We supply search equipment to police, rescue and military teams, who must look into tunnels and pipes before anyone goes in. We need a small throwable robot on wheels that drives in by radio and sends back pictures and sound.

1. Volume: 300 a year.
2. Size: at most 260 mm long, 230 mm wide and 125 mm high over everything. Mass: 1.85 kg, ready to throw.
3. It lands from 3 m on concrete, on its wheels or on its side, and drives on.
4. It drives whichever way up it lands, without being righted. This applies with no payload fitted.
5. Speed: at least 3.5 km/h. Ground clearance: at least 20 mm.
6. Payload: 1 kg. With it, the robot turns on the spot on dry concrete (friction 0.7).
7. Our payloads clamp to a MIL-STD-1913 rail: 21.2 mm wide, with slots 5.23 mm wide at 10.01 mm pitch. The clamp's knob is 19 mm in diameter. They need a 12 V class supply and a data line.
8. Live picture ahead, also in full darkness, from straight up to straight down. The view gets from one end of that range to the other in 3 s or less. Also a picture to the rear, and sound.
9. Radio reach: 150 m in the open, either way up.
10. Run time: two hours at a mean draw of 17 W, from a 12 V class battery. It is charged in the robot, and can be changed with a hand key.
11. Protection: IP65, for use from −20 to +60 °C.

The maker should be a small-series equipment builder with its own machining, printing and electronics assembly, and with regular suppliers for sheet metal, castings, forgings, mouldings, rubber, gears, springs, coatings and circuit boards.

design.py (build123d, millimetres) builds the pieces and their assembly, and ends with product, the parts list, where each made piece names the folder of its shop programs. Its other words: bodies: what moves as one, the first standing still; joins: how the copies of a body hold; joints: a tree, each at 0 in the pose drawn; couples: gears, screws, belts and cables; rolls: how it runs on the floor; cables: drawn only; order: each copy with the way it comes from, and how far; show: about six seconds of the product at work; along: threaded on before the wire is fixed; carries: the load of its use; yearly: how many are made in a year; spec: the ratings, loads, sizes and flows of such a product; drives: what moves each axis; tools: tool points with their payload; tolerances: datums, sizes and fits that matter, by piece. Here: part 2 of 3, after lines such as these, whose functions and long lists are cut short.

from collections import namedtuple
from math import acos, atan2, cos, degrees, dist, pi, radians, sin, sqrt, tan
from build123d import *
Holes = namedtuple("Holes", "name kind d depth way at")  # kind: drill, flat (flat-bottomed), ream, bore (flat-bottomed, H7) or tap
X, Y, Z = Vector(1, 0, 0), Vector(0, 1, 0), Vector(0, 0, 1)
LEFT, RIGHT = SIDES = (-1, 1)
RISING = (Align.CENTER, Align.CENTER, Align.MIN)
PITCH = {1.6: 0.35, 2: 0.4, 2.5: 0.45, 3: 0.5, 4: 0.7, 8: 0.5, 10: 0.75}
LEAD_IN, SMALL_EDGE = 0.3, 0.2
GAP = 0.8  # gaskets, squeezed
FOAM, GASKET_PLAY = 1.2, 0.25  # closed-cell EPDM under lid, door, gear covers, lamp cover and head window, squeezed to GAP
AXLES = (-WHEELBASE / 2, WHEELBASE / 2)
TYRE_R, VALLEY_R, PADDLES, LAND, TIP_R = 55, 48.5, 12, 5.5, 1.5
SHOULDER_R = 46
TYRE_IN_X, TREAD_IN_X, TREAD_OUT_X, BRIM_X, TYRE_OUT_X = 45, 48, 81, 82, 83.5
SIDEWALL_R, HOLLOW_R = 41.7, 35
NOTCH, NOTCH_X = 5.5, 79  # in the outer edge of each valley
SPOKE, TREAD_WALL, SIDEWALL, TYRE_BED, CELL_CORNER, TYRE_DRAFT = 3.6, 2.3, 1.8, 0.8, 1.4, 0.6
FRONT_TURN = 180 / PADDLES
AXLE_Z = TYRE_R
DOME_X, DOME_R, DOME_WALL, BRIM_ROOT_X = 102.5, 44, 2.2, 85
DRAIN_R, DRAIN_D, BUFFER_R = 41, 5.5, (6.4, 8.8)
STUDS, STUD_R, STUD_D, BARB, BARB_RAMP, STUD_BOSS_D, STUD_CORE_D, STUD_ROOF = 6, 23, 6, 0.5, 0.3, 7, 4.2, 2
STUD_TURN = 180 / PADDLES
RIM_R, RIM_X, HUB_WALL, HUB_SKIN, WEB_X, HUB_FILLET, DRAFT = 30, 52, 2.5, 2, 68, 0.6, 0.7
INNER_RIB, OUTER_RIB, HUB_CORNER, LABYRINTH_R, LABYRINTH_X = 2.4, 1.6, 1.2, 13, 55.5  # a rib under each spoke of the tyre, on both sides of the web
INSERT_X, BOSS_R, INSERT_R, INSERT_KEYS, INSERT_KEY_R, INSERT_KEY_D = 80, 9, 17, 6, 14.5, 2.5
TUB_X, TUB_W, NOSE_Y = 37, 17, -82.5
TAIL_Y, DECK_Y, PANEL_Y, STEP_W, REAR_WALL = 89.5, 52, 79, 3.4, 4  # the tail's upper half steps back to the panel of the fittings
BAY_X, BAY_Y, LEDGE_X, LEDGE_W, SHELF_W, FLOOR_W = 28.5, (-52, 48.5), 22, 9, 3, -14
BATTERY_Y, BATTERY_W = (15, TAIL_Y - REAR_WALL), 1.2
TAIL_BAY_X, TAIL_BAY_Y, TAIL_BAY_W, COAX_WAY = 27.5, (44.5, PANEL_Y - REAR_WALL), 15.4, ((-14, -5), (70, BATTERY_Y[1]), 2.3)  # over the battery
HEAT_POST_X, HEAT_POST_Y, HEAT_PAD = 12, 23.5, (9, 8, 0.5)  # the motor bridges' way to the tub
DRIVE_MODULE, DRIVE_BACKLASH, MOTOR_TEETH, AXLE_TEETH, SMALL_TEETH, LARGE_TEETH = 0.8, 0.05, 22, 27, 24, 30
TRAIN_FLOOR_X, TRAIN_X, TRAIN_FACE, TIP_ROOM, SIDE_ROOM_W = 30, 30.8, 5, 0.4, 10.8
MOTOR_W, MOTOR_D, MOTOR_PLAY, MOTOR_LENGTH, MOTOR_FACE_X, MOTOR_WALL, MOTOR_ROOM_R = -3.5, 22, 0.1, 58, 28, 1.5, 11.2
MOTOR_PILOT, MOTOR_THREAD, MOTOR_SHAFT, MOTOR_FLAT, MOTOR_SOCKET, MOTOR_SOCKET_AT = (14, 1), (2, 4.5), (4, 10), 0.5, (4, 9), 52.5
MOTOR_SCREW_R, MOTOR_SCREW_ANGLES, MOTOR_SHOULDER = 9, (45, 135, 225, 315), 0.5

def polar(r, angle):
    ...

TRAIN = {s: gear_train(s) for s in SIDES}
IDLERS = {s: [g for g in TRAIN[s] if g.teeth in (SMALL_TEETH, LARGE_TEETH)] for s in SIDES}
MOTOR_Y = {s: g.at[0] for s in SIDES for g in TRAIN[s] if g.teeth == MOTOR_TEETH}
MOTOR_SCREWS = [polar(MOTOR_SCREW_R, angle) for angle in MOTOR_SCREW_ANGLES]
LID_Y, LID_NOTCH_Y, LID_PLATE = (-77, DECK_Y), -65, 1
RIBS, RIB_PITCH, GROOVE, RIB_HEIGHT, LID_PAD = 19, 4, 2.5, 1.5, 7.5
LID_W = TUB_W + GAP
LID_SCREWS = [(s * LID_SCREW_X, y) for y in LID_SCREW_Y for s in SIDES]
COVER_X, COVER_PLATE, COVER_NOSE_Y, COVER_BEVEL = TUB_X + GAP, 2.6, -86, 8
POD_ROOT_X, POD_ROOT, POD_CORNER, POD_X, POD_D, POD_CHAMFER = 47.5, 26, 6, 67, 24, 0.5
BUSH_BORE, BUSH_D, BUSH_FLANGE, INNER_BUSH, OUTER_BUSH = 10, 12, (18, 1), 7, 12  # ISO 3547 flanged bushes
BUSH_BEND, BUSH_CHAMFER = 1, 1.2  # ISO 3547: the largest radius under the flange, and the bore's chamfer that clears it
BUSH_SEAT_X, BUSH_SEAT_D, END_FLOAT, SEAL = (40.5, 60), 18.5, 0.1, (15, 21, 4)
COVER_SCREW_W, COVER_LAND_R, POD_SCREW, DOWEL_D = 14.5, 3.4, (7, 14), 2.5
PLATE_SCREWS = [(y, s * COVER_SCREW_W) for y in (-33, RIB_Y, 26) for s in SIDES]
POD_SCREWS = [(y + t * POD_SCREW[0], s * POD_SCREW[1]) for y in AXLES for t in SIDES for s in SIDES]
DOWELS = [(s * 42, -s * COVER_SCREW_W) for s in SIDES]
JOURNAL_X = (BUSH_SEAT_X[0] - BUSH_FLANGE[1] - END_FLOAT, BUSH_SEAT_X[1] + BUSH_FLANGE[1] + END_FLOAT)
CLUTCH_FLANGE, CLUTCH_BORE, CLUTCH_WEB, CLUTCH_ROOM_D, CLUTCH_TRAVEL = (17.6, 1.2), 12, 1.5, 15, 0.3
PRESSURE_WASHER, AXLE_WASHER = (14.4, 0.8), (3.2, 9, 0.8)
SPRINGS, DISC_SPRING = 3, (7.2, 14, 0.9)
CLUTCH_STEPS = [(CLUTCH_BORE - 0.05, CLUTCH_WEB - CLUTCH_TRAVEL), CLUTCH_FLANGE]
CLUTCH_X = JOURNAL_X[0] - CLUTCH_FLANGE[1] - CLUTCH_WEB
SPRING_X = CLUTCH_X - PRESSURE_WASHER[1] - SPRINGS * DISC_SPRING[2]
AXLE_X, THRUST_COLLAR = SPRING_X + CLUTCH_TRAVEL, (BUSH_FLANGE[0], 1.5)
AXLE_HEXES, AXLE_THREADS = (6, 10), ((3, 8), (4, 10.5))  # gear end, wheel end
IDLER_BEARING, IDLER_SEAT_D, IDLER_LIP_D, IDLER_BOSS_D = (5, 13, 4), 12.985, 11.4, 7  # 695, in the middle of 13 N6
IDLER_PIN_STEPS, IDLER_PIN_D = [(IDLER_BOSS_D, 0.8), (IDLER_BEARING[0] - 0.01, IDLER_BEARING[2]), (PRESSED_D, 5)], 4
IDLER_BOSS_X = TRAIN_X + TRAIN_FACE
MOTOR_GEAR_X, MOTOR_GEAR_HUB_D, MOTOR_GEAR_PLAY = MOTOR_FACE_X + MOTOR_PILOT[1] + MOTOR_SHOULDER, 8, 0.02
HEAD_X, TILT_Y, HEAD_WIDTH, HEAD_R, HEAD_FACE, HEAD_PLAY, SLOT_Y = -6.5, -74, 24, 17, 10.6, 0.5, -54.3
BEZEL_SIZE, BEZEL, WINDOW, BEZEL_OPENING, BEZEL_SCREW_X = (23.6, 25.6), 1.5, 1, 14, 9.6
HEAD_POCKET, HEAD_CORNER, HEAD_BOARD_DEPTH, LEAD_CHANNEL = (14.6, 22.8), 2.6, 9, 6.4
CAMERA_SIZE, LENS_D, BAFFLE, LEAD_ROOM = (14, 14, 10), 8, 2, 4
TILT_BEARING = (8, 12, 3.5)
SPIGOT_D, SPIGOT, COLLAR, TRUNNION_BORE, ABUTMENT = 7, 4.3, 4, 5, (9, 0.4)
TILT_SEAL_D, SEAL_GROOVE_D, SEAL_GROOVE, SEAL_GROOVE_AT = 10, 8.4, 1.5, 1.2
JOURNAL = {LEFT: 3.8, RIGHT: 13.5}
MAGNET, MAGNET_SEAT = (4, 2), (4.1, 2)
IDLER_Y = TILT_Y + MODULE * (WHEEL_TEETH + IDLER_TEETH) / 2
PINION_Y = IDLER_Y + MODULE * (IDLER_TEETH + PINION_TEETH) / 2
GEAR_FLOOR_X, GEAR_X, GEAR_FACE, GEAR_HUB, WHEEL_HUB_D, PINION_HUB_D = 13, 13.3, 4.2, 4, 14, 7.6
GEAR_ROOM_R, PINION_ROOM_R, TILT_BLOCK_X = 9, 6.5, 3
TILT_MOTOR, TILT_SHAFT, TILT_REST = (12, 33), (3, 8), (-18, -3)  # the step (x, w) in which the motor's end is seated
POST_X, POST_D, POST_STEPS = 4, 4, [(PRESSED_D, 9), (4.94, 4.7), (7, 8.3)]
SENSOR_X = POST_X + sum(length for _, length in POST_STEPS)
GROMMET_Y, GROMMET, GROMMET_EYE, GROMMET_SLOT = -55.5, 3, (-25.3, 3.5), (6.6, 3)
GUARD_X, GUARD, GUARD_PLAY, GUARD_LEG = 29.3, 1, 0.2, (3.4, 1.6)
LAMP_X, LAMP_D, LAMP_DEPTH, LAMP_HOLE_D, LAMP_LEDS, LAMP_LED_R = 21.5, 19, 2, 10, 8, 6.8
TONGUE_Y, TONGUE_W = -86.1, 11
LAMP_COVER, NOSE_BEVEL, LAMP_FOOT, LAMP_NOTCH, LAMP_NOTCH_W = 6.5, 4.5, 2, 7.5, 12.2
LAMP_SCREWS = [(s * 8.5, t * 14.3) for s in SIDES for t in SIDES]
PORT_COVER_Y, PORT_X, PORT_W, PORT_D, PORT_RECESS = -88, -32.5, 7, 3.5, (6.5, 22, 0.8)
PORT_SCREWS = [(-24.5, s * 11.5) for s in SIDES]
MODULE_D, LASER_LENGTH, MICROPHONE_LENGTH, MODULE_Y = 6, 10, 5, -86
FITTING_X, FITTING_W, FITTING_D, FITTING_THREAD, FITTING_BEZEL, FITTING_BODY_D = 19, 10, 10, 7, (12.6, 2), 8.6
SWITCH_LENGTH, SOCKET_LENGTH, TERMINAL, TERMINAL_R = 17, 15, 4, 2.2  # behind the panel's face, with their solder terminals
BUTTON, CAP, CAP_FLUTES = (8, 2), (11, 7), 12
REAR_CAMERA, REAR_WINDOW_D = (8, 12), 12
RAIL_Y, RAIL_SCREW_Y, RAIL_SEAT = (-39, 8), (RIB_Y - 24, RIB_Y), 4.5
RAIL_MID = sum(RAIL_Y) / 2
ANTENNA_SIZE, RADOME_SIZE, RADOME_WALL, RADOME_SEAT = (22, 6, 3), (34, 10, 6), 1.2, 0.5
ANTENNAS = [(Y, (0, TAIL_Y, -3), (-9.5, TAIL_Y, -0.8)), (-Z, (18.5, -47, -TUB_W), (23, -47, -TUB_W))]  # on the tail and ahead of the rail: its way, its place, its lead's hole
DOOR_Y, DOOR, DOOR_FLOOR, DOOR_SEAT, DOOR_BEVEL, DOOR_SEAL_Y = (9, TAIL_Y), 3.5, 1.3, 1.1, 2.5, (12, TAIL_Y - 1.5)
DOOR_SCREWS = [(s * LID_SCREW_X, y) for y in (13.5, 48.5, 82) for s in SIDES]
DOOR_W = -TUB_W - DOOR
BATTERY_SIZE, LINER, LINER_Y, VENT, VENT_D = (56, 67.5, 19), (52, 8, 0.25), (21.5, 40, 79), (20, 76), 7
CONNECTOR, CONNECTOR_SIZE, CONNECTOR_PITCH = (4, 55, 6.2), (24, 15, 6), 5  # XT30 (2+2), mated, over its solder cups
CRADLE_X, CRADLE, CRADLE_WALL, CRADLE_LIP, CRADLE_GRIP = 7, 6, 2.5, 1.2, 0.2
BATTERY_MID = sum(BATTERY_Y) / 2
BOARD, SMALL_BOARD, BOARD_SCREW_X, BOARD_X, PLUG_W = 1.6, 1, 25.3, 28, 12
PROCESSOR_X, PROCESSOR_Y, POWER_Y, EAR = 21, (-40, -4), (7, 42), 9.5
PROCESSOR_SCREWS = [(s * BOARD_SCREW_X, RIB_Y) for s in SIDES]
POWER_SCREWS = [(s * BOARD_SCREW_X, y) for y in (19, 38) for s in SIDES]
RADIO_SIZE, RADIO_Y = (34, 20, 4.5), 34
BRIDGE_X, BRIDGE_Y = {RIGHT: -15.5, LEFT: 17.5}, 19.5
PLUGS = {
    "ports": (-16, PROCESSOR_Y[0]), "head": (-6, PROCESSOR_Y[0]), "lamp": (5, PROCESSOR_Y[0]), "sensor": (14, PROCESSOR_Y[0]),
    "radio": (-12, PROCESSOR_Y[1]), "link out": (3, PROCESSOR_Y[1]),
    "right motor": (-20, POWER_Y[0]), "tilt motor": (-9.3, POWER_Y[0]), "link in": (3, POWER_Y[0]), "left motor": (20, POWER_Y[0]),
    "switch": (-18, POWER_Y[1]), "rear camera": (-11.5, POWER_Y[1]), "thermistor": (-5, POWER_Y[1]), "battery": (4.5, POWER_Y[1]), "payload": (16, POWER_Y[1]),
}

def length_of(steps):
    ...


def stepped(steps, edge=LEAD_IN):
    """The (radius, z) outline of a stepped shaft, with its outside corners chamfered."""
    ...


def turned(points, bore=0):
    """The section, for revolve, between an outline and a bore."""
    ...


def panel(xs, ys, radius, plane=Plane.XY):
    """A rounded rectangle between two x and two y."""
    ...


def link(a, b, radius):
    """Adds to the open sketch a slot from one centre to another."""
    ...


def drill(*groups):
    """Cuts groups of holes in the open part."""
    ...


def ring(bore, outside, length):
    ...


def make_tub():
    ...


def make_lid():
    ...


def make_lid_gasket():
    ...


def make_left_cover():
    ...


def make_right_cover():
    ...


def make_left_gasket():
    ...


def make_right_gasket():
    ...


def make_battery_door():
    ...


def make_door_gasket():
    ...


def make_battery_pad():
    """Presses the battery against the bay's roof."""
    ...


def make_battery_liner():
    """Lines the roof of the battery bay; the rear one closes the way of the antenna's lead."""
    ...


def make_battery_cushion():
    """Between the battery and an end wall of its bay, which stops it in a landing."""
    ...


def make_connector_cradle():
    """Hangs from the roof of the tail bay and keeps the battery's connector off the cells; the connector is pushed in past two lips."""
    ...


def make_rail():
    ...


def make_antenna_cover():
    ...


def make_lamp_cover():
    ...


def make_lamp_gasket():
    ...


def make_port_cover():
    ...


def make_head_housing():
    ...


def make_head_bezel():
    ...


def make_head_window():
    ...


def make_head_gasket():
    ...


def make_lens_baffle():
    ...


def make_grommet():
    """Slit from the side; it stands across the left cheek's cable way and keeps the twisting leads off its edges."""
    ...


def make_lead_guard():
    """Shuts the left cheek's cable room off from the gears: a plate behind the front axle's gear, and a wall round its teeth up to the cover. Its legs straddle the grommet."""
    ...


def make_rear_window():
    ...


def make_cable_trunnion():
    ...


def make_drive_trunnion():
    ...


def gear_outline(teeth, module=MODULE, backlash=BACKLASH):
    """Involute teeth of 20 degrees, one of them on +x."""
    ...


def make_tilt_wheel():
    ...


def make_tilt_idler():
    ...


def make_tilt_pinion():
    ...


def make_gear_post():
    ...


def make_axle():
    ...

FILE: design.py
def drive_gear(teeth):
    """Adds a gear of the wheel drive to the open part."""
    extrude(gear_outline(teeth, DRIVE_MODULE, DRIVE_BACKLASH), TRAIN_FACE, dir=Z)


def hex_hole(across, length):
    with BuildSketch() as hole:
        RegularPolygon(across / 2, 6, major_radius=False)
    extrude(hole.sketch, length, mode=Mode.SUBTRACT)


def make_axle_gear():
    """A cup that holds the clutch's springs; its web slips between clutch hub and pressure washer."""
    with BuildPart() as part:
        drive_gear(AXLE_TEETH)
        Cylinder(CLUTCH_FLANGE[0] / 2, CLUTCH_X + CLUTCH_WEB - TRAIN_X, align=RISING)
        Cylinder(CLUTCH_ROOM_D / 2, CLUTCH_X - TRAIN_X, align=RISING, mode=Mode.SUBTRACT)
        Hole(CLUTCH_BORE / 2)
    return part.part


def motor_gear_bore():
    with BuildSketch() as bore:
        Circle(MOTOR_SHAFT[0] / 2 + MOTOR_GEAR_PLAY)
        with Locations((MOTOR_SHAFT[0] - MOTOR_FLAT + MOTOR_GEAR_PLAY, 0)):
            Rectangle(MOTOR_SHAFT[0], MOTOR_SHAFT[0], mode=Mode.SUBTRACT)
    return bore.sketch


def make_motor_gear():
    """Its bore fits the shaft's flat, and its hub stops at the flat's end."""
    length = TRAIN_X + TRAIN_FACE - MOTOR_GEAR_X
    with BuildPart() as part:
        drive_gear(MOTOR_TEETH)
        Cylinder(MOTOR_GEAR_HUB_D / 2, length, align=RISING)
        extrude(motor_gear_bore(), length, mode=Mode.SUBTRACT)
    return part.part


def idler(teeth):
    with BuildPart() as part:
        drive_gear(teeth)
        with Locations((0, 0, TRAIN_FACE)):
            CounterBoreHole(IDLER_LIP_D / 2, IDLER_SEAT_D / 2, IDLER_BEARING[2])
    return part.part


def make_small_idler():
    return idler(SMALL_TEETH)


def make_large_idler():
    return idler(LARGE_TEETH)


def make_idler_pin():
    with BuildPart() as part:
        revolve(turned(stepped(IDLER_PIN_STEPS, SMALL_EDGE)), Axis.Z)
    return part.part


def make_clutch_hub():
    """Sits on the axle's hexagon and centres the gear; the back of its flange bears on the inner bush."""
    with BuildPart() as part:
        revolve(turned(stepped(CLUTCH_STEPS, SMALL_EDGE)), Axis.Z)
        hex_hole(AXLE_HEXES[0], length_of(CLUTCH_STEPS))
    return part.part


def make_pressure_washer():
    d, thickness = PRESSURE_WASHER
    with BuildPart() as part:
        Cylinder(d / 2, thickness, align=RISING)
        hex_hole(AXLE_HEXES[0] + 0.1, thickness)
    return part.part


# ---------------------------------------------------------------- wheels; z = 0 is the seat of the dome's brim


def wheel_section(*points):
    with BuildSketch(Plane.XZ) as section:
        Polygon(*[(r, x - BRIM_X) for r, x in points], align=None)
    return section.sketch


def lean(depth, draft=DRAFT):
    return depth * tan(radians(draft))


RIM = [(RIM_R - lean(BRIM_X - WEB_X), BRIM_X), (RIM_R, WEB_X), (RIM_R - lean(WEB_X - RIM_X), RIM_X)]


def tyre_flank(wall=0):
    """The inner sidewall, or its back, from the floor of the wheel's hollow out to the tread."""
    return [(HOLLOW_R - 0.5 + wall, RIM_X + wall), (HOLLOW_R + wall, TYRE_IN_X + wall), (SIDEWALL_R, TYRE_IN_X + wall), (TYRE_R + 0.5, TREAD_IN_X + wall)]


def make_tyre():
    """Each paddle stands on a tall spoke, which folds at a nearly steady force."""
    step, land = 360 / PADDLES, degrees(LAND / 2 / TYRE_R)
    valley = Edge.make_three_point_arc(polar(TYRE_R, land), polar(VALLEY_R, step / 2), polar(TYRE_R, step - land))
    face, width = Plane.XY.offset(TYRE_OUT_X - BRIM_X), TYRE_OUT_X - TYRE_IN_X
    draft = lean(width, TYRE_DRAFT)
    with BuildPart() as cell:
        with BuildSketch(face) as mouth:
            Polygon((0, 0), polar(TYRE_R, 0), polar(TYRE_R, step), align=None)
            Circle(RIM_R + TYRE_BED, mode=Mode.SUBTRACT)
            with Locations(valley.arc_center):
                Circle(valley.radius + TREAD_WALL, mode=Mode.SUBTRACT)
            with PolarLocations(SIDEWALL_R, PADDLES):
                Rectangle(RIM_R, SPOKE, mode=Mode.SUBTRACT)
            fillet(mouth.vertices(), CELL_CORNER)
        extrude(amount=-width, taper=TYRE_DRAFT)
        revolve(wheel_section((RIM_R, RIM_X + SIDEWALL), *tyre_flank(SIDEWALL), (TYRE_R, DOME_X), (RIM_R, DOME_X)), Axis.Z, mode=Mode.INTERSECT)
    with BuildPart() as part:
        with Locations((0, 0, face.origin.Z - width / 2)):
            Cone(TYRE_R - draft, TYRE_R, width, rotation=(0, 0, step / 2))
            with PolarLocations(valley.arc_center.length, PADDLES, step / 2):
                Cone(valley.radius + draft, valley.radius, width, mode=Mode.SUBTRACT)
        fillet(part.edges().filter_by(lambda edge: edge.length > width - 1), TIP_R)
        revolve(wheel_section(*tyre_flank(), (TYRE_R + 0.5, TREAD_OUT_X), (SHOULDER_R, TYRE_OUT_X), (SHOULDER_R, BRIM_X), *RIM), Axis.Z, mode=Mode.INTERSECT)
        # A hollow cell under each valley, drained by a notch
        with PolarLocations(0, PADDLES):
            add(cell.part, mode=Mode.SUBTRACT)
        with BuildSketch(face):
            with PolarLocations(VALLEY_R, PADDLES, step / 2):
                Rectangle(4 * TREAD_WALL, NOTCH)
        extrude(amount=NOTCH_X - TYRE_OUT_X, taper=3, mode=Mode.SUBTRACT)
    return part.part


INSERT_OUTLINE = stepped([(2 * INSERT_R, HUB_WALL), (2 * BOSS_R, INSERT_X - WEB_X - HUB_WALL)])
INSERT_HOLES = Holes("keys", "drill", INSERT_KEY_D, HUB_WALL, Z, [(*polar(INSERT_KEY_R, STUD_TURN + 360 * k / INSERT_KEYS), 0) for k in range(INSERT_KEYS)])


def make_hub_insert():
    """Takes the axle's hexagon and the wheel screw. Its flange lies in the hub's web, and the dome's buffer stands on its end; z = 0 bears on the axle's seal step."""
    with BuildPart() as part:
        revolve(turned(INSERT_OUTLINE), Axis.Z)
        hex_hole(AXLE_HEXES[1], INSERT_X - WEB_X)
        drill(INSERT_HOLES)
    return part.part


def hub_pocket(inner, rib, floor, way):
    """The room between two ribs, from a face of the web outward (way 1) or inward (-1); its floor rises over the insert's flange."""
    step, depth, skin = 360 / PADDLES, WEB_X - RIM_X + 1, floor + way * HUB_SKIN
    with BuildPart() as part:
        with BuildSketch(Plane.XY.offset(floor - way - BRIM_X)) as outline:
            Polygon((0, 0), polar(RIM_R, 0), polar(RIM_R, step), align=None)
            Circle(RIM_R - HUB_WALL, mode=Mode.INTERSECT)
            Circle(inner, mode=Mode.SUBTRACT)
            with PolarLocations(RIM_R / 2, PADDLES):
                Rectangle(RIM_R, rib, mode=Mode.SUBTRACT)
            fillet(outline.vertices(), HUB_CORNER)
        extrude(amount=way * (depth + 1), taper=-DRAFT)
        with BuildSketch(Plane.XZ) as room:
            corners = [(BOSS_R, skin), (INSERT_R + 0.5, skin), (INSERT_R + HUB_SKIN, floor), (RIM_R, floor), (RIM_R, floor + way * depth), (BOSS_R, floor + way * depth)]
            Polygon(*[(r, x - BRIM_X) for r, x in corners[::way]], align=None)
            fillet(room.vertices().filter_by_position(Axis.X, INSERT_R, STUD_R), HUB_CORNER)
        revolve(axis=Axis.Z, mode=Mode.INTERSECT)
        fillet(part.edges().filter_by(lambda edge: abs(edge.center().Z + BRIM_X - floor) < HUB_WALL), HUB_FILLET)
    return part.part


def hub_body():
    """A rim on a ribbed web under the tread, before the room of its insert is taken out. A ring overlaps the axle's pod, and a collar keeps the foot of the dome's buffer."""
    pockets = [hub_pocket(LABYRINTH_R + HUB_WALL, INNER_RIB, WEB_X, -1), hub_pocket(BOSS_R + HUB_SKIN, OUTER_RIB, WEB_X + HUB_WALL, 1)]
    collar, lip = BOSS_R + HUB_SKIN - 0.4, RIM_R - HUB_WALL + 0.4
    with BuildPart() as part:
        inside = [(lip, RIM_X), (LABYRINTH_R + HUB_SKIN, LABYRINTH_X), (LABYRINTH_R + lean(WEB_X - LABYRINTH_X), LABYRINTH_X), (LABYRINTH_R, WEB_X), (LABYRINTH_R, WEB_X + 1)]
        boss = [(BOSS_R - 1, WEB_X + 1), (BOSS_R - 1, INSERT_X - LEAD_IN), (BOSS_R, INSERT_X - LEAD_IN), (BOSS_R + 0.2, BRIM_X), (collar - 0.1, BRIM_X), (collar, INSERT_X)]
        revolve(wheel_section(*RIM, *inside, *boss, (lip, INSERT_X), (lip + 0.1, BRIM_X)), Axis.Z)
        with PolarLocations(0, PADDLES):
            add(pockets, mode=Mode.SUBTRACT)
        with PolarLocations(STUD_R, STUDS, STUD_TURN):
            Hole(STUD_D / 2 + 0.1)
    return part.part


def seated_insert():
    return Pos(0, 0, WEB_X - BRIM_X) * make_hub_insert()


def make_wheel_hub():
    body, insert = hub_body(), seated_insert()
    with BuildPart() as part:
        add(body)
        add(insert, mode=Mode.SUBTRACT)
    return part.part


def stud_cores():
    """The hollows into which the studs' barbs give way."""
    with BuildPart() as part:
        with BuildSketch(Plane.XY.offset(WEB_X - BRIM_X - 3)):
            with PolarLocations(STUD_R, STUDS, STUD_TURN):
                Circle(STUD_CORE_D / 2)
        extrude(amount=DOME_X - WEB_X, taper=0.6)
        with Locations((0, 0, DOME_X - DOME_R - BRIM_X)):
            Sphere(DOME_R - STUD_ROOF, rotation=(0, 0, 180 / STUDS), mode=Mode.INTERSECT)
    return part.part


def make_dome():
    centre, root, inner = DOME_X - DOME_R - BRIM_X, BRIM_ROOT_X - BRIM_X, DOME_R - DOME_WALL
    width = lambda radius, z: sqrt(radius**2 - (z - centre) ** 2)
    web, under, cores = WEB_X + HUB_WALL - BRIM_X, WEB_X - BRIM_X, stud_cores()
    with BuildPart() as stud:
        barb = [(STUD_D / 2 - 0.2, under - 3), (STUD_D / 2 + BARB, under - 0.8), (STUD_D / 2 + BARB, under - BARB_RAMP)]
        revolve(turned([*barb, (STUD_D / 2, under), (STUD_D / 2, web), (STUD_BOSS_D / 2, web), (STUD_BOSS_D / 2 + 0.25, DOME_X - BRIM_X)]), Axis.Z)
    with BuildPart() as part:
        with PolarLocations(STUD_R, STUDS, STUD_TURN):
            add(stud.part)
        # The buffer: a tube that leads a landing on the side straight into the hub's insert, and folds
        (bore, outside), flare = BUFFER_R, lean(DOME_X - INSERT_X)
        revolve(wheel_section((bore, INSERT_X), (outside, INSERT_X), (outside + flare, DOME_X), (bore - flare, DOME_X)), Axis.Z)
        with Locations((0, 0, centre)):
            Sphere(DOME_R - DOME_WALL / 2, rotation=(0, 0, 180 / STUDS), mode=Mode.INTERSECT)
        with BuildSketch(Plane.YZ):
            with BuildLine():
                brim = [(width(inner, 0), 0), (SHOULDER_R - 0.2, 0), (SHOULDER_R - 0.2, TYRE_OUT_X - BRIM_X), (width(DOME_R, root), root)]
                Polyline(*brim)
                RadiusArc(brim[-1], (0, centre + DOME_R), -DOME_R)
                Line((0, centre + DOME_R), (0, centre + inner))
                RadiusArc((0, centre + inner), brim[0], inner)
            make_face()
        revolve(axis=Axis.Z)
        with PolarLocations(DRAIN_R, PADDLES, 180 / PADDLES):
            Hole(DRAIN_D / 2)
        add(cores, mode=Mode.SUBTRACT)
    return part.part


# ---------------------------------------------------------------- boards


def make_power_board():
    with BuildPart() as part:
        extrude(panel((-BOARD_X, BOARD_X), POWER_Y, 1), BOARD)
        with Locations(*POWER_SCREWS):
            Hole(2.2 / 2)
    return part.part


def make_processor_board():
    with BuildPart() as part:
        with BuildSketch() as outline:
            with Locations((0, sum(PROCESSOR_Y) / 2)):
                Rectangle(2 * PROCESSOR_X, PROCESSOR_Y[1] - PROCESSOR_Y[0])
            with Locations((0, PROCESSOR_Y[1] - EAR / 2)):
                Rectangle(2 * BOARD_X, EAR)
            fillet(outline.vertices(), 1)
        extrude(amount=BOARD)
        with Locations(*PROCESSOR_SCREWS):
            Hole(2.2 / 2)
    return part.part


def make_lamp_board():
    return ring(0, LAMP_D - 0.4, SMALL_BOARD)


def make_head_board():
    with BuildPart() as part:
        with BuildSketch():
            RectangleRounded(HEAD_POCKET[0] - 0.2, HEAD_POCKET[1] - 0.2, HEAD_CORNER)
            Circle(LENS_D / 2 + 0.2, mode=Mode.SUBTRACT)
        extrude(amount=SMALL_BOARD)
    return part.part


def make_sensor_board():
    with BuildPart() as part:
        with BuildSketch():
            link((0, 0), (IDLER_Y - TILT_Y, 0), GEAR_ROOM_R - 0.2)
        extrude(amount=SMALL_BOARD)
        with Locations((IDLER_Y - TILT_Y, 0)):
            Hole(2.2 / 2)
    return part.part


# ---------------------------------------------------------------- bought parts

SCREW_HEADS = {  # diameter, height, key
    ("ISO4762", 1.6): (3, 1.6, 1.5), ("ISO4762", 2): (3.8, 2, 1.5), ("ISO4762", 2.5): (4.5, 2.5, 2), ("ISO4762", 3): (5.5, 3, 2.5),
    ("ISO7380", 2.5): (4.7, 1.4, 1.5), ("ISO7380", 3): (5.7, 1.65, 2), ("ISO7380", 4): (7.6, 2.2, 2.5), ("thin-head", 2): (4, 0.5, 1.3),
}


def screw(name):
    """A socket screw by its name, such as ISO4762 M3x8."""
    standard, size = name.split()
    d, length = map(float, size[1:].split("x"))
    head, height, key = SCREW_HEADS.get((standard, d), (0, 0, d / 2))
    with BuildPart() as part:
        revolve(turned([(0.38 * d, -length), (d / 2, 0.12 * d - length), (d / 2, 0)]), Axis.Z)
        if head:
            Cylinder(head / 2, height, align=RISING)
            fillet(part.edges().group_by(Axis.Z)[-1], height * (0.85 if standard == "ISO7380" else 0.1))
        with BuildSketch(Plane.XY.offset(height)):
            RegularPolygon(key / 2, 6, major_radius=False)
        extrude(amount=-0.4 * d, mode=Mode.SUBTRACT)
    return part.part


def make_motor_shaft(d, length):
    with BuildPart() as part:
        Cylinder(d / 2 - 0.005, length, align=RISING)
        with Locations((d - MOTOR_FLAT, 0, MOTOR_SHOULDER)):
            Box(d, d, length, align=RISING, mode=Mode.SUBTRACT)
    return part.part


def make_motor_case(d, length):
    """Encoder or end cap, motor and gearbox, behind the mounting face at z = 0."""
    with BuildPart() as part:
        steps = [(d, 0.5 * length), (d - 0.8, 0.05 * length), (d, 0.45 * length)]
        revolve(turned([(r, z - length) for r, z in stepped(steps)]), Axis.Z)
    return part.part


def make_drive_motor():
    case = make_motor_case(MOTOR_D, MOTOR_LENGTH)
    with BuildPart() as part:
        add(case)
        Cylinder(MOTOR_PILOT[0] / 2 - 0.01, MOTOR_PILOT[1], align=RISING)
        drill(Holes("face screws", "flat", *MOTOR_THREAD, -Z, [(x, y, 0) for x, y in MOTOR_SCREWS]))
        # The lead's socket, sunk in the encoder's cap
        with Locations((0, MOTOR_D / 2, -MOTOR_SOCKET_AT)):
            Box(MOTOR_SOCKET[1], 6, MOTOR_SOCKET[0], mode=Mode.SUBTRACT)
    return part.part


def make_bush(length):
    """z = 0 is the flange's seat, and the sleeve runs to -z."""
    (d, flange), bore, outside = BUSH_FLANGE, BUSH_BORE / 2, BUSH_D / 2 + 0.02
    with BuildPart() as part:
        with BuildSketch(Plane.XZ) as section:
            Polygon((bore, flange - length), (outside, flange - length), (outside, 0), (d / 2, 0), (d / 2, flange), (bore, flange), align=None)
            for corner, radius in (((outside, 0), BUSH_BEND), ((bore, flange), BUSH_BEND + flange)):
                fillet(section.vertices().sort_by_distance(corner)[0], radius)
        revolve(axis=Axis.Z)
    return part.part


def make_shaft_seal():
    shaft, bore, width = SEAL[0] / 2, SEAL[1] / 2, SEAL[2]
    with BuildPart() as part:
        with BuildSketch(Plane.XZ):
            lip = [(shaft + 1, 1), (shaft + 1, 3.5), (shaft + 0.2, 3.5), (shaft - 0.15, 3), (shaft + 0.3, 0)]
            Polygon((bore, 0), (bore, width), (bore - 1, width), (bore - 1, 1), *lip, align=None)
        revolve(axis=Axis.Z)
    return part.part


def make_battery():
    width, length, height = BATTERY_SIZE
    with BuildPart() as part:
        with BuildSketch():
            RectangleRounded(width, length, 2)
        extrude(amount=height)
        fillet(part.edges().filter_by(Plane.XY), 1.5)
    return part.part


def make_front_camera():
    with BuildPart() as part:
        with BuildSketch():
            RectangleRounded(*CAMERA_SIZE[:2], HEAD_CORNER)
        extrude(amount=-CAMERA_SIZE[2])
        Cylinder(LENS_D / 2, HEAD_FACE - HEAD_BOARD_DEPTH, align=RISING)
        with Locations((0, 0, HEAD_FACE - HEAD_BOARD_DEPTH)):
            Cone(1.5, 4.5, 1.6, mode=Mode.SUBTRACT)
    return part.part


def fitting(length):
    """Adds to the open part the body of a sealed fitting that screws into the panel, whose face is z = 0; a pin spanner takes the bezel's notches."""
    back = TERMINAL - length
    steps = [(FITTING_BODY_D, -back - FITTING_THREAD), (FITTING_D, FITTING_THREAD), FITTING_BEZEL]
    revolve(turned([(r, z + back) for r, z in stepped(steps, SMALL_EDGE)]), Axis.Z)
    with GridLocations(FITTING_BEZEL[0], 0, 2, 1):
        Box(1.4, 2, FITTING_BEZEL[1], align=RISING, mode=Mode.SUBTRACT)


def make_power_switch():
    """A collar shields its button from knocks."""
    with BuildPart() as part:
        fitting(SWITCH_LENGTH)
        with Locations((0, 0, FITTING_BEZEL[1])):
            Cylinder(BUTTON[0] / 2, BUTTON[1], align=RISING)
            add(ring(BUTTON[0] + 1, CAP[0], BUTTON[1] + 0.3))
        with BuildSketch(Plane.XY.offset(-SWITCH_LENGTH)):
            with GridLocations(2 * TERMINAL_R, 0, 2, 1):
                Rectangle(0.5, 2)
        extrude(amount=TERMINAL)
    return part.part


def make_payload_socket():
    """With its fluted cap on."""
    with BuildPart() as part:
        fitting(SOCKET_LENGTH)
        with BuildSketch(Plane.XY.offset(FITTING_BEZEL[1])):
            Circle(CAP[0] / 2)
            with PolarLocations(CAP[0] / 2 + 0.4, CAP_FLUTES):
                Circle(0.9, mode=Mode.SUBTRACT)
        extrude(amount=CAP[1])
        with BuildSketch(Plane.XY.offset(-SOCKET_LENGTH)):
            Circle(0.5)
            with PolarLocations(TERMINAL_R, 7):
                Circle(0.5)
        extrude(amount=TERMINAL)
    return part.part


def block(*size):
    with BuildPart() as part:
        Box(*size, align=RISING)
    return part.part


# ---------------------------------------------------------------- assembly


def upright(x=0, y=0, w=0):
    return Location((x, y, AXLE_Z + w))


def hanging(x, y, w):
    return upright(x, y, w) * Rot(0, 180, 0)


def outward(side, x, y=0, w=0, turn=0):
    """z points out of that side, x to the rear, then turned."""
    return Plane((side * x, y, AXLE_Z + w), x_dir=Y, z_dir=side * X).location * Rot(0, 0, turn)


def forward(x, y, w=0):
    return upright(x, y, w) * Rot(90, 0, 0)


def rearward(x, y, w):
    return upright(x, y, w) * Rot(-90, 0, 0)


def radial(r, z):
    return Location((r, 0, z), (0, 90, 0))


CORNERS = [(s, y) for s in SIDES for y in AXLES]
WHEELS = ["front left wheel", "rear left wheel", "front right wheel", "rear right wheel"]
HANDS = ["left", "right"]
# Every screw goes in with medium-strength thread locker, but for the door's and those through polycarbonate, which have a nylon patch
SCREWS = {
    "Lid screw": "ISO7380 M2.5x5", "Rear lid screw": "ISO4762 M2.5x6", "Cover screw": "ISO7380 M2.5x8", "Pod screw": "ISO4762 M3x16",
    "Door screw": "ISO7380 M2.5x6", "Rail screw": "ISO7380 M4x10", "Nose screw": "ISO4762 M2x6", "Bezel screw": "ISO4762 M1.6x6",
    "Board screw": "ISO4762 M2x5", "Motor screw": "thin-head M2x5", "Axle screw": "ISO7380 M3x8",
    "Wheel screw": "ISO7380 M4x10", "Trunnion set screw": "ISO4026 M2.5x5",
    "Gear set screw": "ISO4026 M2.5x3", "Pinion set screw": "ISO4026 M2x3", "Motor set screw": "ISO4026 M3x3",
}


def gear_turns(side):
    """Each gear's angle in mesh with the one before it, from the front wheel's; of the equal ones, the nearest to 0."""
    turns = {TRAIN[side][0]: FRONT_TURN}
    for a, b in zip(TRAIN[side], TRAIN[side][1:]):
        line, pitch = degrees(atan2(side * (b.at[1] - a.at[1]), b.at[0] - a.at[0])), 360 / b.teeth
        turns[b] = (line + 180 - (turns[a] - line) * a.teeth / b.teeth) % pitch - pitch / 2
    return turns


TURNS = {s: gear_turns(s) for s in SIDES}


def on_gears(x, piece, *teeth):
    """On each gear that has one of these numbers of teeth, from the front left to the rear right."""
    return [outward(s, x, *g.at, TURNS[s][g]) * piece for s in SIDES for g in TRAIN[s] if g.teeth in teeth]


def on_axles(x, piece):
    return on_gears(x, piece, AXLE_TEETH)


def on_idlers(x, piece):
    return on_gears(x, piece, SMALL_TEETH, LARGE_TEETH)


def on_motors(x, piece):
    return [outward(s, x, MOTOR_Y[s], MOTOR_W, 90 - 90 * s) * piece for s in SIDES]


def on_antennas(piece):
    return [upright() * Plane(Vector(at) - RADOME_SEAT * way, x_dir=X, z_dir=way).location * piece for way, at, _ in ANTENNAS]


def on_trunnion(side, z):
    """z is measured outward from the head's side."""
    return outward(side, side * HEAD_X + HEAD_WIDTH / 2 + z, TILT_Y)


if __name__ == "__main__":
    bolt = {name: screw(size) for name, size in SCREWS.items()}
    liner, cushion, spring, flipped = make_battery_liner(), make_battery_cushion(), ring(*DISC_SPRING), Rot(180, 0, 0)
    dowel, o_ring, heat_pad = ring(0, DOWEL_D, 8), Torus(SEAL_GROOVE_D / 2 + 0.4, 0.5), block(*HEAT_PAD)
    tilt_inner, tilt_outer = ring(TILT_BEARING[0], 9.4, TILT_BEARING[2]), ring(9.8, *TILT_BEARING[1:])
    wheel_place, pinion_place = outward(RIGHT, GEAR_X, TILT_Y, turn=180), outward(RIGHT, GEAR_X, PINION_Y, turn=90)

    face_y, idler_x = TILT_Y - HEAD_FACE, IDLER_BOSS_X - IDLER_BEARING[2]
    assembly = Compound(children=[
        upright() * make_tub(),  # Tub-1
        upright(w=LID_W) * make_lid(),  # Lid-1
        upright(w=LID_W - FOAM) * make_lid_gasket(),  # Lid gasket-1
        *[upright(x, y, LID_W + LID_PLATE) * bolt["Lid screw"] for x, y in LID_SCREWS[:-2]],  # Lid screw
        *[upright(x, y, LID_W + LID_PLATE + RIB_HEIGHT) * bolt["Rear lid screw"] for x, y in LID_SCREWS[-2:]],  # Rear lid screw
        outward(LEFT, COVER_X) * make_left_cover(),  # Left cover-1
        outward(RIGHT, COVER_X) * make_right_cover(),  # Right cover-1
        outward(RIGHT, -COVER_X) * make_left_gasket(),  # Left gasket-1
        outward(RIGHT, COVER_X - FOAM) * make_right_gasket(),  # Right gasket-1
        *[outward(s, COVER_X + COVER_PLATE, y, w) * bolt["Cover screw"] for s in SIDES for y, w in PLATE_SCREWS],  # Cover screw
        *[outward(s, POD_ROOT_X, y, w) * bolt["Pod screw"] for s in SIDES for y, w in POD_SCREWS],  # Pod screw
        *[outward(s, COVER_X + COVER_PLATE - 8, y, w) * dowel for s in SIDES for y, w in DOWELS],  # Dowel
        upright(w=DOOR_W) * make_battery_door(),  # Battery door-1
        upright(w=-TUB_W - GAP) * make_door_gasket(),  # Door gasket-1
        *[hanging(x, y, DOOR_W + DOOR_SEAT) * bolt["Door screw"] for x, y in DOOR_SCREWS],  # Door screw
        upright(w=DOOR_W + DOOR_FLOOR) * make_battery_pad(),  # Battery pad-1
        *[upright(0, y, BATTERY_W - LINER[2]) * liner for y in LINER_Y],  # Battery liner
        *[facing(0, y, (BATTERY_W - TUB_W) / 2) * cushion for facing, y in zip((rearward, forward), BATTERY_Y)],  # Battery cushion
        upright(0, BATTERY_MID, BATTERY_W - LINER[2] - BATTERY_SIZE[2]) * make_battery(),  # Battery-1
        upright(*CONNECTOR) * Pos(0, 0, -CONNECTOR_SIZE[2] / 2) * block(*CONNECTOR_SIZE),  # Battery connector-1
        outward(RIGHT, CRADLE_X, *CONNECTOR[1:]) * make_connector_cradle(),  # Connector cradle-1
        upright(*VENT, DOOR_W + DOOR_FLOOR) * ring(0, VENT_D, 0.3),  # Vent membrane-1
        hanging(0, RAIL_MID, -TUB_W) * make_rail(),  # Rail-1
        *[hanging(0, y, -TUB_W - RAIL_SEAT) * bolt["Rail screw"] for y in RAIL_SCREW_Y],  # Rail screw
        *on_antennas(make_antenna_cover()),  # Antenna cover
        *on_antennas(block(*ANTENNA_SIZE)),  # Antenna
        rearward(-FITTING_X, PANEL_Y, FITTING_W) * make_power_switch(),  # Power switch-1
        rearward(FITTING_X, PANEL_Y, FITTING_W) * make_payload_socket(),  # Payload socket-1
        rearward(0, PANEL_Y - WINDOW - REAR_CAMERA[1], FITTING_W) * ring(0, *REAR_CAMERA),  # Rear camera-1
        rearward(0, PANEL_Y - WINDOW, FITTING_W) * make_rear_window(),  # Rear window-1
        *on_axles(BRIM_X, make_tyre()),  # Tyre
        *on_axles(BRIM_X, make_wheel_hub()),  # Wheel hub
        *on_axles(WEB_X, make_hub_insert()),  # Hub insert
        *on_axles(BRIM_X, make_dome()),  # Dome
        *on_axles(INSERT_X, ring(4.3, 12, 1)),  # Wheel washer
        *on_axles(INSERT_X + 1, bolt["Wheel screw"]),  # Wheel screw
        *on_axles(AXLE_X, make_axle()),  # Axle
        *on_axles(BUSH_SEAT_X[0], flipped * make_bush(INNER_BUSH)),  # Inner bush
        *on_axles(BUSH_SEAT_X[1], make_bush(OUTER_BUSH)),  # Outer bush
        *on_axles(POD_X - SEAL[2], make_shaft_seal()),  # Shaft seal
        *on_axles(JOURNAL_X[0] - length_of(CLUTCH_STEPS), make_clutch_hub()),  # Clutch hub
        *on_axles(TRAIN_X, make_axle_gear()),  # Axle gear
        *on_axles(CLUTCH_X - PRESSURE_WASHER[1], make_pressure_washer()),  # Pressure washer
        *[copy for k in range(SPRINGS) for copy in on_axles(SPRING_X + k * DISC_SPRING[2], spring)],  # Disc spring
        *on_axles(SPRING_X - AXLE_WASHER[2], ring(*AXLE_WASHER)),  # Axle washer
        *on_axles(SPRING_X - AXLE_WASHER[2], flipped * bolt["Axle screw"]),  # Axle screw
        *on_gears(TRAIN_X, make_small_idler(), SMALL_TEETH),  # Small idler
        *on_gears(TRAIN_X, make_large_idler(), LARGE_TEETH),  # Large idler
        *on_idlers(idler_x, ring(IDLER_BEARING[0], 7.6, IDLER_BEARING[2])),  # Bearing inner ring
        *on_idlers(idler_x, ring(8, *IDLER_BEARING[1:])),  # Bearing outer ring
        *on_idlers(idler_x - IDLER_PIN_STEPS[0][1], make_idler_pin()),  # Idler pin
        *on_motors(MOTOR_FACE_X, make_drive_motor()),  # Drive motor
        *on_gears(MOTOR_FACE_X + MOTOR_PILOT[1], make_motor_shaft(MOTOR_SHAFT[0], MOTOR_SHAFT[1] - MOTOR_PILOT[1]), MOTOR_TEETH),  # Drive shaft
        *[outward(s, MOTOR_FACE_X + MOTOR_WALL, MOTOR_Y[s] + y, MOTOR_W + w) * bolt["Motor screw"] for s in SIDES for y, w in MOTOR_SCREWS],  # Motor screw
        *on_gears(TRAIN_X + TRAIN_FACE, flipped * make_motor_gear(), MOTOR_TEETH),  # Motor gear
        upright(HEAD_X, TILT_Y) * make_head_housing(),  # Head housing-1
        forward(HEAD_X, TILT_Y - HEAD_BOARD_DEPTH) * make_front_camera(),  # Front camera-1
        forward(HEAD_X, TILT_Y - HEAD_BOARD_DEPTH) * make_head_board(),  # Head board-1
        forward(HEAD_X, TILT_Y - HEAD_BOARD_DEPTH - 0.7) * make_lens_baffle(),  # Lens baffle-1
        forward(HEAD_X, face_y - GAP + FOAM) * make_head_gasket(),  # Head gasket-1
        forward(HEAD_X, face_y - GAP) * make_head_window(),  # Head window-1
        forward(HEAD_X, face_y - GAP - WINDOW) * make_head_bezel(),  # Head bezel-1
        *[forward(HEAD_X + s * BEZEL_SCREW_X, face_y - GAP - WINDOW - BEZEL) * bolt["Bezel screw"] for s in SIDES],  # Bezel screw
        on_trunnion(LEFT, -SPIGOT) * make_cable_trunnion(),  # Cable trunnion-1
        on_trunnion(RIGHT, -SPIGOT) * make_drive_trunnion(),  # Drive trunnion-1
        *[hanging(HEAD_X + s * BEZEL_SCREW_X, TILT_Y, -SPIGOT_D / 2 - 5) * bolt["Trunnion set screw"] for s in SIDES],  # Trunnion set screw
        *[on_trunnion(s, SEAL_GROOVE_AT + SEAL_GROOVE / 2) * o_ring for s in SIDES],  # O-ring
        *[on_trunnion(s, COLLAR) * tilt_inner for s in SIDES],  # Tilt inner ring
        *[on_trunnion(s, COLLAR) * tilt_outer for s in SIDES],  # Tilt outer ring
        on_trunnion(RIGHT, COLLAR + JOURNAL[RIGHT] - MAGNET[1]) * ring(0, *MAGNET),  # Magnet-1
        wheel_place * make_tilt_wheel(),  # Tilt wheel-1
        wheel_place * radial(TILT_BEARING[0] / 2 + 3, GEAR_FACE + GEAR_HUB / 2) * bolt["Gear set screw"],  # Gear set screw-1
        outward(RIGHT, GEAR_X, IDLER_Y) * make_tilt_idler(),  # Tilt idler-1
        outward(RIGHT, POST_X, IDLER_Y) * make_gear_post(),  # Gear post-1
        pinion_place * make_tilt_pinion(),  # Tilt pinion-1
        pinion_place * radial(TILT_SHAFT[0] / 2 - MOTOR_FLAT + 3, GEAR_FACE + GEAR_HUB / 2) * bolt["Pinion set screw"],  # Pinion set screw-1
        pinion_place * Pos(0, 0, GEAR_FLOOR_X - GEAR_X) * make_motor_shaft(*TILT_SHAFT),  # Tilt shaft-1
        outward(RIGHT, GEAR_FLOOR_X, PINION_Y) * make_motor_case(*TILT_MOTOR),  # Tilt motor-1
        upright((TILT_BLOCK_X + GEAR_FLOOR_X) / 2, PINION_Y, LEDGE_W) * bolt["Motor set screw"],  # Motor set screw-1
        outward(LEFT, -SENSOR_X - SMALL_BOARD, TILT_Y) * make_sensor_board(),  # Sensor board-1
        forward(LAMP_X, TONGUE_Y + LAMP_DEPTH) * make_lamp_board(),  # Lamp board-1
        forward(LAMP_X, TONGUE_Y - GAP + FOAM) * make_lamp_gasket(),  # Lamp gasket-1
        forward(LAMP_X, NOSE_Y) * make_lamp_cover(),  # Lamp cover-1
        forward(PORT_X, NOSE_Y) * make_port_cover(),  # Port cover-1
        *[forward(LAMP_X + x, NOSE_Y - LAMP_FOOT, w) * bolt["Nose screw"] for x, w in LAMP_SCREWS],  # Nose screw
        *[forward(x, NOSE_Y - LAMP_FOOT, w) * bolt["Nose screw"] for x, w in PORT_SCREWS],  # Nose screw
        rearward(PORT_X, MODULE_Y, PORT_W) * ring(0, MODULE_D, LASER_LENGTH),  # Laser-1
        rearward(PORT_X, MODULE_Y, -PORT_W) * ring(0, MODULE_D, MICROPHONE_LENGTH),  # Microphone-1
        forward(0, GROMMET_Y + GROMMET / 2) * make_grommet(),  # Grommet-1
        outward(LEFT, GUARD_X, AXLES[0]) * make_lead_guard(),  # Lead guard-1
        upright(w=LEDGE_W) * make_processor_board(),  # Processor board-1
        upright(w=LEDGE_W) * make_power_board(),  # Power board-1
        *[upright(s * (HEAT_POST_X + LEDGE_X) / 2, BRIDGE_Y - 0.5, LEDGE_W - HEAT_PAD[2]) * heat_pad for s in SIDES],  # Heat pad
        upright(0, RADIO_Y, SHELF_W) * block(*RADIO_SIZE),  # Radio-1
        *[upright(x, y, LEDGE_W + BOARD) * bolt["Board screw"] for x, y in PROCESSOR_SCREWS + POWER_SCREWS],  # Board screw
        outward(RIGHT, SENSOR_X + SMALL_BOARD, IDLER_Y) * bolt["Board screw"],  # Board screw-7
    ])


# ---------------------------------------------------------------- product


def made(material, finish, *names):
    return {name: {"folder": name.lower().replace(" ", "_"), "material": material, "finish": finish} for name in names}


def bought(name, material, finish, grams, **more):
    return {"bought": name, "material": material, "finish": finish, "grams": grams, **more}


def male(d, start, end):
    return [{"male": True, "d": d, "pitch": PITCH[d], "from": [0, 0, start], "to": [0, 0, end]}]


def band(d, z, size):
    """The tolerance of a turned piece's diameter d, at z."""
    return {"features": [{"at": [d / 2, 0, z], "size": size}]}


def copies(name, *numbers):
    return [f"{name}-{n}" for n in numbers]


def each(n, *names):
    return [f"{name}-{n}" for name in names]


def point(x, y, w):
    return [x, y, AXLE_Z + w]


def hinge(name, x, y, w=0, **more):
    return {"name": name, "type": "hinge", "on": "chassis", "moves": name, "at": point(x, y, w), "axis": [1, 0, 0], **more}


def put(way, travel, *items):
    """A step for each item: a copy, a group, or a list of copies that go in together."""
    return [{"put": [item] if isinstance(item, str) else item, "from": list(way), "travel": travel} for item in items]


def group(name, first, *steps):
    return {"group": name, "steps": [{"put": first}, *steps]}


def cable(d, colour, start, end, *points, bodies=()):
    """Through (x, y, w) points, leaving along start and arriving along end; bodies names those of the first points."""
    spots = [Vector(p) for p in points]
    ways = [start, *[((b - a).normalized() + (c - b).normalized()).normalized() for a, b, c in zip(spots, spots[1:], spots[2:])], end]
    owners = [*bodies, *["chassis"] * len(points)]
    return {"d": d, "finish": f"{colour} rubber", "through": [[body, point(*p), list(way)] for body, p, way in zip(owners, points, ways)]}


def plug(name, aside=0):
    return PLUGS[name][0] + aside, PLUGS[name][1], PLUG_W


def pole(end, k):
    return CONNECTOR[0] + end * CONNECTOR_SIZE[0] / 2, CONNECTOR[1] + k * CONNECTOR_PITCH, CONNECTOR[2]


def motor_socket(side):
    return -side * (MOTOR_SOCKET_AT - MOTOR_FACE_X), MOTOR_Y[side], MOTOR_W + MOTOR_D / 2 - 3


def head_lead(colour, w, start, *points):
    """From behind the camera, through the left trunnion, where it twists, and the grommet."""
    x, eye = GROMMET_EYE
    way = [(HEAD_X - 7.5, TILT_Y + 1.55, w), (-21, TILT_Y, w), (-26, TILT_Y + 0.3, w), (-28.3, -70.5, w), (x + 0.7, GROMMET_Y - 4, eye + w), (x + 0.7, GROMMET_Y + 2, eye + w), (-14, -49 + w / 2, 9.5 + w)]
    return cable(0.6, colour, start, Y, *points, *way, plug("head", -w), bodies=["head"] * (len(points) + 1))


def port_lead(colour, k, length):
    """From the laser or the microphone, through the grommet."""
    x, eye = GROMMET_EYE
    way = [(-28.2, -70.5, k * 6.5), (x - 0.6, GROMMET_Y - 4, eye + 1.5 * k), (x - 0.6, GROMMET_Y + 3, eye + 1.5 * k), (-22 - k, -47.5, 8.6 + k)]
    return cable(1, colour, Y, Y, (PORT_X + 2, MODULE_Y + length, k * PORT_W), *way, plug("ports", -k))


def tail_cable(d, colour, x, length, name, aside=0, by=()):
    """From the terminals of a fitting, forward through the tail bay to the power board's rear edge."""
    return cable(d, colour, -Y, -Y, (x, PANEL_Y - length, FITTING_W), *by, plug(name, aside))


def pack_lead(d, colour, k):
    """From the top of the battery, under the payload socket, to the connector."""
    x, y, w = pole(RIGHT, k)
    lane = x + 7.3 - 2 * k
    return cable(d, colour, Z / 2 - Y, -X, (lane - 3, TAIL_BAY_Y[1] - 1, BATTERY_W - LINER[2]), (lane, y + lane - x, w - 2.2), (x, y, w))


def numbered(name, n, count):
    """The nth side's copies of a piece of which each side has count."""
    return copies(name, *range(count * (n - 1) + 1, count * n + 1))


def train_of(s, n):
    """(body, gear's copy, teeth) along one side's train."""
    hand, small = HANDS[n - 1], numbered("Small idler", n, 3)
    names = {AXLE_TEETH: zip(WHEELS[2 * n - 2 :], numbered("Axle gear", n, 2)), MOTOR_TEETH: iter([(f"{hand} motor", f"Motor gear-{n}")]),
             SMALL_TEETH: ((f"{hand} {place} idler", copy) for place, copy in zip(("front", "middle", "rear"), small)), LARGE_TEETH: iter([(f"{hand} large idler", f"Large idler-{n}")])}
    return [(*next(names[g.teeth]), g.teeth) for g in TRAIN[s]]


TRAINS = {s: train_of(s, n) for n, s in enumerate(SIDES, 1)}
IDLER_BODIES = [(body, copy, s, g.at) for s in SIDES for (body, copy, _), g in zip(TRAINS[s], TRAIN[s]) if g in IDLERS[s]]


def motor_steps(s, n):
    return [*put(-s * X, 85, each(n, "Drive motor", "Drive shaft")), *put(s * X, 25, numbered("Motor screw", n, len(MOTOR_SCREWS)), f"Motor gear-{n}")]


def cover_steps(s, n, hand):
    """Axles and idlers are meshed and greased on the cover, in the open, where each clutch is run in and set to its torque by the axle screw.
    A turn of an axle finds the motor gear's teeth as the cover goes on."""
    out, idlers = s * X, [(k, copy) for k, (_, copy, side, _) in enumerate(IDLER_BODIES, 1) if side == s]
    springs = [numbered("Disc spring", n + 2 * k, 2) for k in reversed(range(SPRINGS))]
    pairs = lambda *names: [numbered(name, n, 2) for name in names]
    return [
        *[group(f"idler {k}", [copy], *put(out, 10, each(k, "Bearing inner ring", "Bearing outer ring")), *put(-out, 15, f"Idler pin-{k}")) for k, copy in idlers],
        group(f"cover {n}", [f"{hand} cover-1"], *put(-out, 15, numbered("Inner bush", n, 2), f"{hand} gasket-1"),
              *put(out, 40, *pairs("Outer bush", "Axle", "Shaft seal")),
              *put(-out, 20, *[f"@idler {k}" for k, _ in idlers], *pairs("Clutch hub", "Axle gear", "Pressure washer"), *springs, *pairs("Axle washer", "Axle screw"))),
        *put(out, 30, numbered("Dowel", n, 2), f"@cover {n}", numbered("Cover screw", n, len(PLATE_SCREWS)), numbered("Pod screw", n, len(POD_SCREWS))),
    ]


def wheel_steps(s, n):
    return [group(f"wheel {n}", [f"Hub insert-{n}"], *put(s * X, 50, f"Wheel hub-{n}"), *put(-s * X, 50, f"Tyre-{n}")), *put(s * X, 50, f"@wheel {n}", *each(n, "Wheel washer", "Wheel screw", "Dome"))]


ANODISED = "#262524 anodised"
DRIVE_MOTOR = "coreless DC gear motor 22 mm, 12 V 14 W, planetary 38:1 that bears 2.5 N m for moments, 237 rpm, with magnetic encoder"
TILT_GEARMOTOR = "DC gear motor 12 mm, 12 V 0.7 W, planetary 256:1, 30 rpm"
THREE_CORES = (("red", 1), ("black", 0), ("grey", -1))  # supply, return and signals
BATTERY_LEADS = ((0.9, "white", -1), (1.6, "red", 0), (1.6, "black", 1))  # both thermistors, plus and minus

product = {
    "name": "Throwable tunnel scout robot",
    "yearly": 300,
    "pieces": {
        **made("aluminium 7075-T6", ANODISED, "Tub", "Left cover", "Right cover", "Hub insert"),
        **made("aluminium 6061-T6", ANODISED, "Lid", "Battery door", "Rail", "Head housing"),
        **made("aluminium 5052-H32", "#4a4652 anodised", "Head bezel"),
        **made("alloy steel 42CrMo4", "nickel", "Axle"),  # from quenched and tempered bar, as are the gears
        **made("alloy steel 42CrMo4", "blackened steel", "Motor gear", "Axle gear", "Small idler", "Large idler"),  # 300 HB, greased: their flanks bear 750 MPa, and see 490 at rated torque
        **made("stainless steel 303", "stainless steel", "Idler pin", "Cable trunnion", "Drive trunnion", "Gear post"),
        **made("phosphor bronze", "bronze", "Clutch hub", "Pressure washer", "Tilt idler"),
        **made("brass C360", "brass", "Tilt wheel", "Tilt pinion"),
        **made("TPU", "#4b463c rubber", "Tyre"),  # polyether grade of 95 Shore A, modulus 60 MPa, as is the dome
        **made("TPU", "#3d3932 rubber", "Dome"),
        **made("PA6-GF30", "black plastic", "Wheel hub"),
        **made("PA12", "#2e2c29 plastic", "Antenna cover", "Port cover", "Lead guard"),
        **made("rubber EPDM", "black rubber", "Connector cradle"),
        **made("PC", "clear", "Lamp cover", "Head window", "Rear window", "Battery liner"),
        **made("silicone", "black rubber", "Grommet"),
        **made("foam", "black rubber", "Left gasket", "Right gasket", "Lid gasket", "Door gasket", "Head gasket", "Battery pad", "Battery cushion", "Lens baffle", "Lamp gasket"),
        **made("FR4", "green plastic", "Power board", "Processor board", "Sensor board"),
        **made("FR4", "black plastic", "Lamp board", "Head board"),
        **{name: {"bought": size} for name, size in SCREWS.items() if size.startswith("ISO")},
        "Motor screw": bought("thin-head socket screw M2x5, head 4 x 0.5", "alloy steel 42CrMo4", "blackened steel", 0.15, threads=male(MOTOR_THREAD[0], 0, -5)),
        "Dowel": {"bought": "ISO2338 2.5x8"},
        "O-ring": {"bought": "ORING 8x1"},
        "Magnet": {"bought": "MAGNET 4x2"},  # magnetised across its diameter
        "Bearing inner ring": {"bought": "BEARING 695"},  # with radial play MC5, for the press fit in the idler
        "Bearing outer ring": {"bought": "BEARING 695"},
        "Inner bush": bought("PTFE-lined flanged plain bearing ISO 3547, 10 x 12 x 7", "steel DC01", "steel", 2.8),
        "Outer bush": bought("PTFE-lined flanged plain bearing ISO 3547, 10 x 12 x 12", "steel DC01", "steel", 4.1),
        "Tilt inner ring": bought("ball bearing MR128-2RS, 8 x 12 x 3.5", "stainless steel 420", "steel", 0.4),
        "Tilt outer ring": bought("ball bearing MR128-2RS, 8 x 12 x 3.5", "stainless steel 420", "steel", 0.7),
        "Wheel washer": bought("large washer ISO 7093 M4", "stainless steel 304", "steel", 0.8),
        "Axle washer": bought("large washer ISO 7093 M3", "stainless steel 304", "steel", 0.35),
        "Disc spring": bought("disc spring DIN 2093 A 14 x 7.2 x 0.8, free height 1.1", "spring steel", "blackened steel", 0.71),  # a cone pressed by 0.2, drawn flat
        "Shaft seal": bought("radial lip seal 15 x 21 x 4", "rubber NBR", "black rubber", 1.4),
        "Heat pad": bought("thermal gap pad 9 x 8 x 0.6, 3 W/mK", "silicone", "grey rubber", 0.1),  # drawn squeezed
        "Drive motor": bought(DRIVE_MOTOR, "steel C45", "steel", 97, threads=[
            {"male": False, "d": MOTOR_THREAD[0], "pitch": PITCH[MOTOR_THREAD[0]], "from": [x, y, 0], "to": [x, y, -MOTOR_THREAD[1]]} for x, y in MOTOR_SCREWS]),
        "Drive shaft": bought(DRIVE_MOTOR, "steel C45", "steel", 0.85),
        "Tilt motor": bought(TILT_GEARMOTOR, "steel C45", "steel", 17),
        "Tilt shaft": bought(TILT_GEARMOTOR, "steel C45", "steel", 0.4),
        "Battery": bought("lithium-ion battery pack 3S1P 18650, 11.1 V 3.4 Ah, 10 A, with protection, balancing, two thermistors, pull tab and plug lead", "PC-ABS V0", "blue plastic", 155),
        "Battery connector": bought("XT30 (2+2) plug and socket with two signal contacts, 15 A", "PA6", "yellow plastic", 3.5),
        "Radio": bought("digital video radio module with encoder, 5 V 3 W", "aluminium 6061-T6", "aluminium", 9),
        "Antenna": bought("on-metal antenna 22 x 6 x 3 with coaxial lead", "FR4", "white plastic", 1),
        "Front camera": bought("day and night camera module 14 x 14, 5 V 0.6 W", "ABS", "black plastic", 3.5),
        "Rear camera": bought("day and night barrel camera M8 x 0.5, 5 V 0.5 W", "aluminium 6061-T6", "black plastic", 2, threads=male(*REAR_CAMERA, 0)),
        "Laser": bought("sealed laser module 6 x 10, 650 nm class 2, 5 V 0.1 W", "brass C360", "brass", 1.5),
        "Microphone": bought("electret microphone 6 x 5 with IP67 membrane", "aluminium 6061-T6", "black plastic", 0.3),
        "Power switch": bought("latching push switch M10, IP67, 24 V 1 A", "aluminium 6061-T6", "black plastic", 4, threads=male(FITTING_D, 0, -FITTING_THREAD)),
        "Payload socket": bought("8-pole panel socket M10 with cap, IP67, 2 A", "aluminium 6061-T6", "black plastic", 5, threads=male(FITTING_D, 0, -FITTING_THREAD)),
        "Vent membrane": bought("self-adhesive pressure vent 7 mm, IP67", "PET", "white plastic", 0.02),
    },
    "bodies": {
        "chassis": ["Tub-1"],
        # Each axle gear is listed with its wheel, though it slips on the axle above 1.0 N m
        **{name: each(n, "Tyre", "Wheel hub", "Hub insert", "Dome", "Wheel washer", "Wheel screw", "Axle", "Clutch hub", "Axle gear", "Pressure washer", "Axle washer", "Axle screw")
           + copies("Disc spring", *range(n, len(WHEELS) * SPRINGS + 1, len(WHEELS))) for n, name in enumerate(WHEELS, 1)},
        **{f"{hand} motor": each(n, "Drive shaft", "Motor gear") for n, hand in enumerate(HANDS, 1)},
        **{body: [copy, f"Bearing outer ring-{k}"] for k, (body, copy, *_) in enumerate(IDLER_BODIES, 1)},
        "head": each(1, "Head housing", "Front camera", "Head board", "Lens baffle", "Head gasket", "Head window", "Head bezel", "Cable trunnion", "Drive trunnion", "Magnet", "Tilt wheel", "Gear set screw")
        + [copy for n in (1, 2) for copy in each(n, "Bezel screw", "Trunnion set screw", "O-ring", "Tilt inner ring")],
        "tilt idler": ["Tilt idler-1"],
        "tilt pinion": each(1, "Tilt pinion", "Pinion set screw", "Tilt shaft"),
    },
    "joins": [
        *[[f"Tyre-{n}", f"Wheel hub-{n}", "overmould"] for n in range(1, 5)],
        *[[f"Wheel hub-{n}", f"Hub insert-{n}", "overmould"] for n in range(1, 5)],
        *[[f"Dome-{n}", f"Wheel hub-{n}", "snap"] for n in range(1, 5)],
        # The seals are drawn without their rubber's oversize
        *[[copy, f"{hand.title()} cover-1", "press"] for n, hand in enumerate(HANDS, 1)
          for name, count in (("Shaft seal", 2), ("Inner bush", 2), ("Outer bush", 2), ("Idler pin", 4)) for copy in numbered(name, n, count)],
        *[[f"Bearing outer ring-{k}", copy, "press"] for k, (_, copy, *_) in enumerate(IDLER_BODIES, 1)],  # against a lip
        *[[f"Dowel-{n}", "Tub-1", "press"] for n in range(1, 5)],
        ["Gear post-1", "Tub-1", "press"],
        # Anaerobic compound holds the motor gears on their flats and the miniature bearings, and seals the trunnions' spigots in the head
        *[[f"Motor gear-{n}", f"Drive shaft-{n}", "glue"] for n in (1, 2)],
        *[[copy, "Tub-1", "glue"] for copy in copies("Tilt outer ring", 1, 2)],
        *[[copy, "Head housing-1", "glue"] for copy in each(1, "Cable trunnion", "Drive trunnion")],
        # Lamp board and radio lie on heat-conducting adhesive tape
        *[[copy, "Tub-1", "glue"] for copy in (*each(1, "Lamp board", "Radio", "Laser", "Microphone", "Rear window", "Grommet", "Lead guard", "Connector cradle"), *copies("Antenna", 1, 2), *copies("Antenna cover", 1, 2))],
        ["Magnet-1", "Drive trunnion-1", "glue"],
        # Self-adhesive
        ["Lid gasket-1", "Lid-1", "glue"],
        ["Head gasket-1", "Head housing-1", "glue"],
        *[[f"{hand.title()} gasket-1", f"{hand.title()} cover-1", "glue"] for hand in HANDS],
        *[[copy, "Tub-1", "glue"] for copy in (*copies("Heat pad", 1, 2), *copies("Battery liner", 1, 2, 3), *copies("Battery cushion", 1, 2))],
        *[[copy, "Battery door-1", "glue"] for copy in each(1, "Battery pad", "Vent membrane", "Door gasket")],
    ],
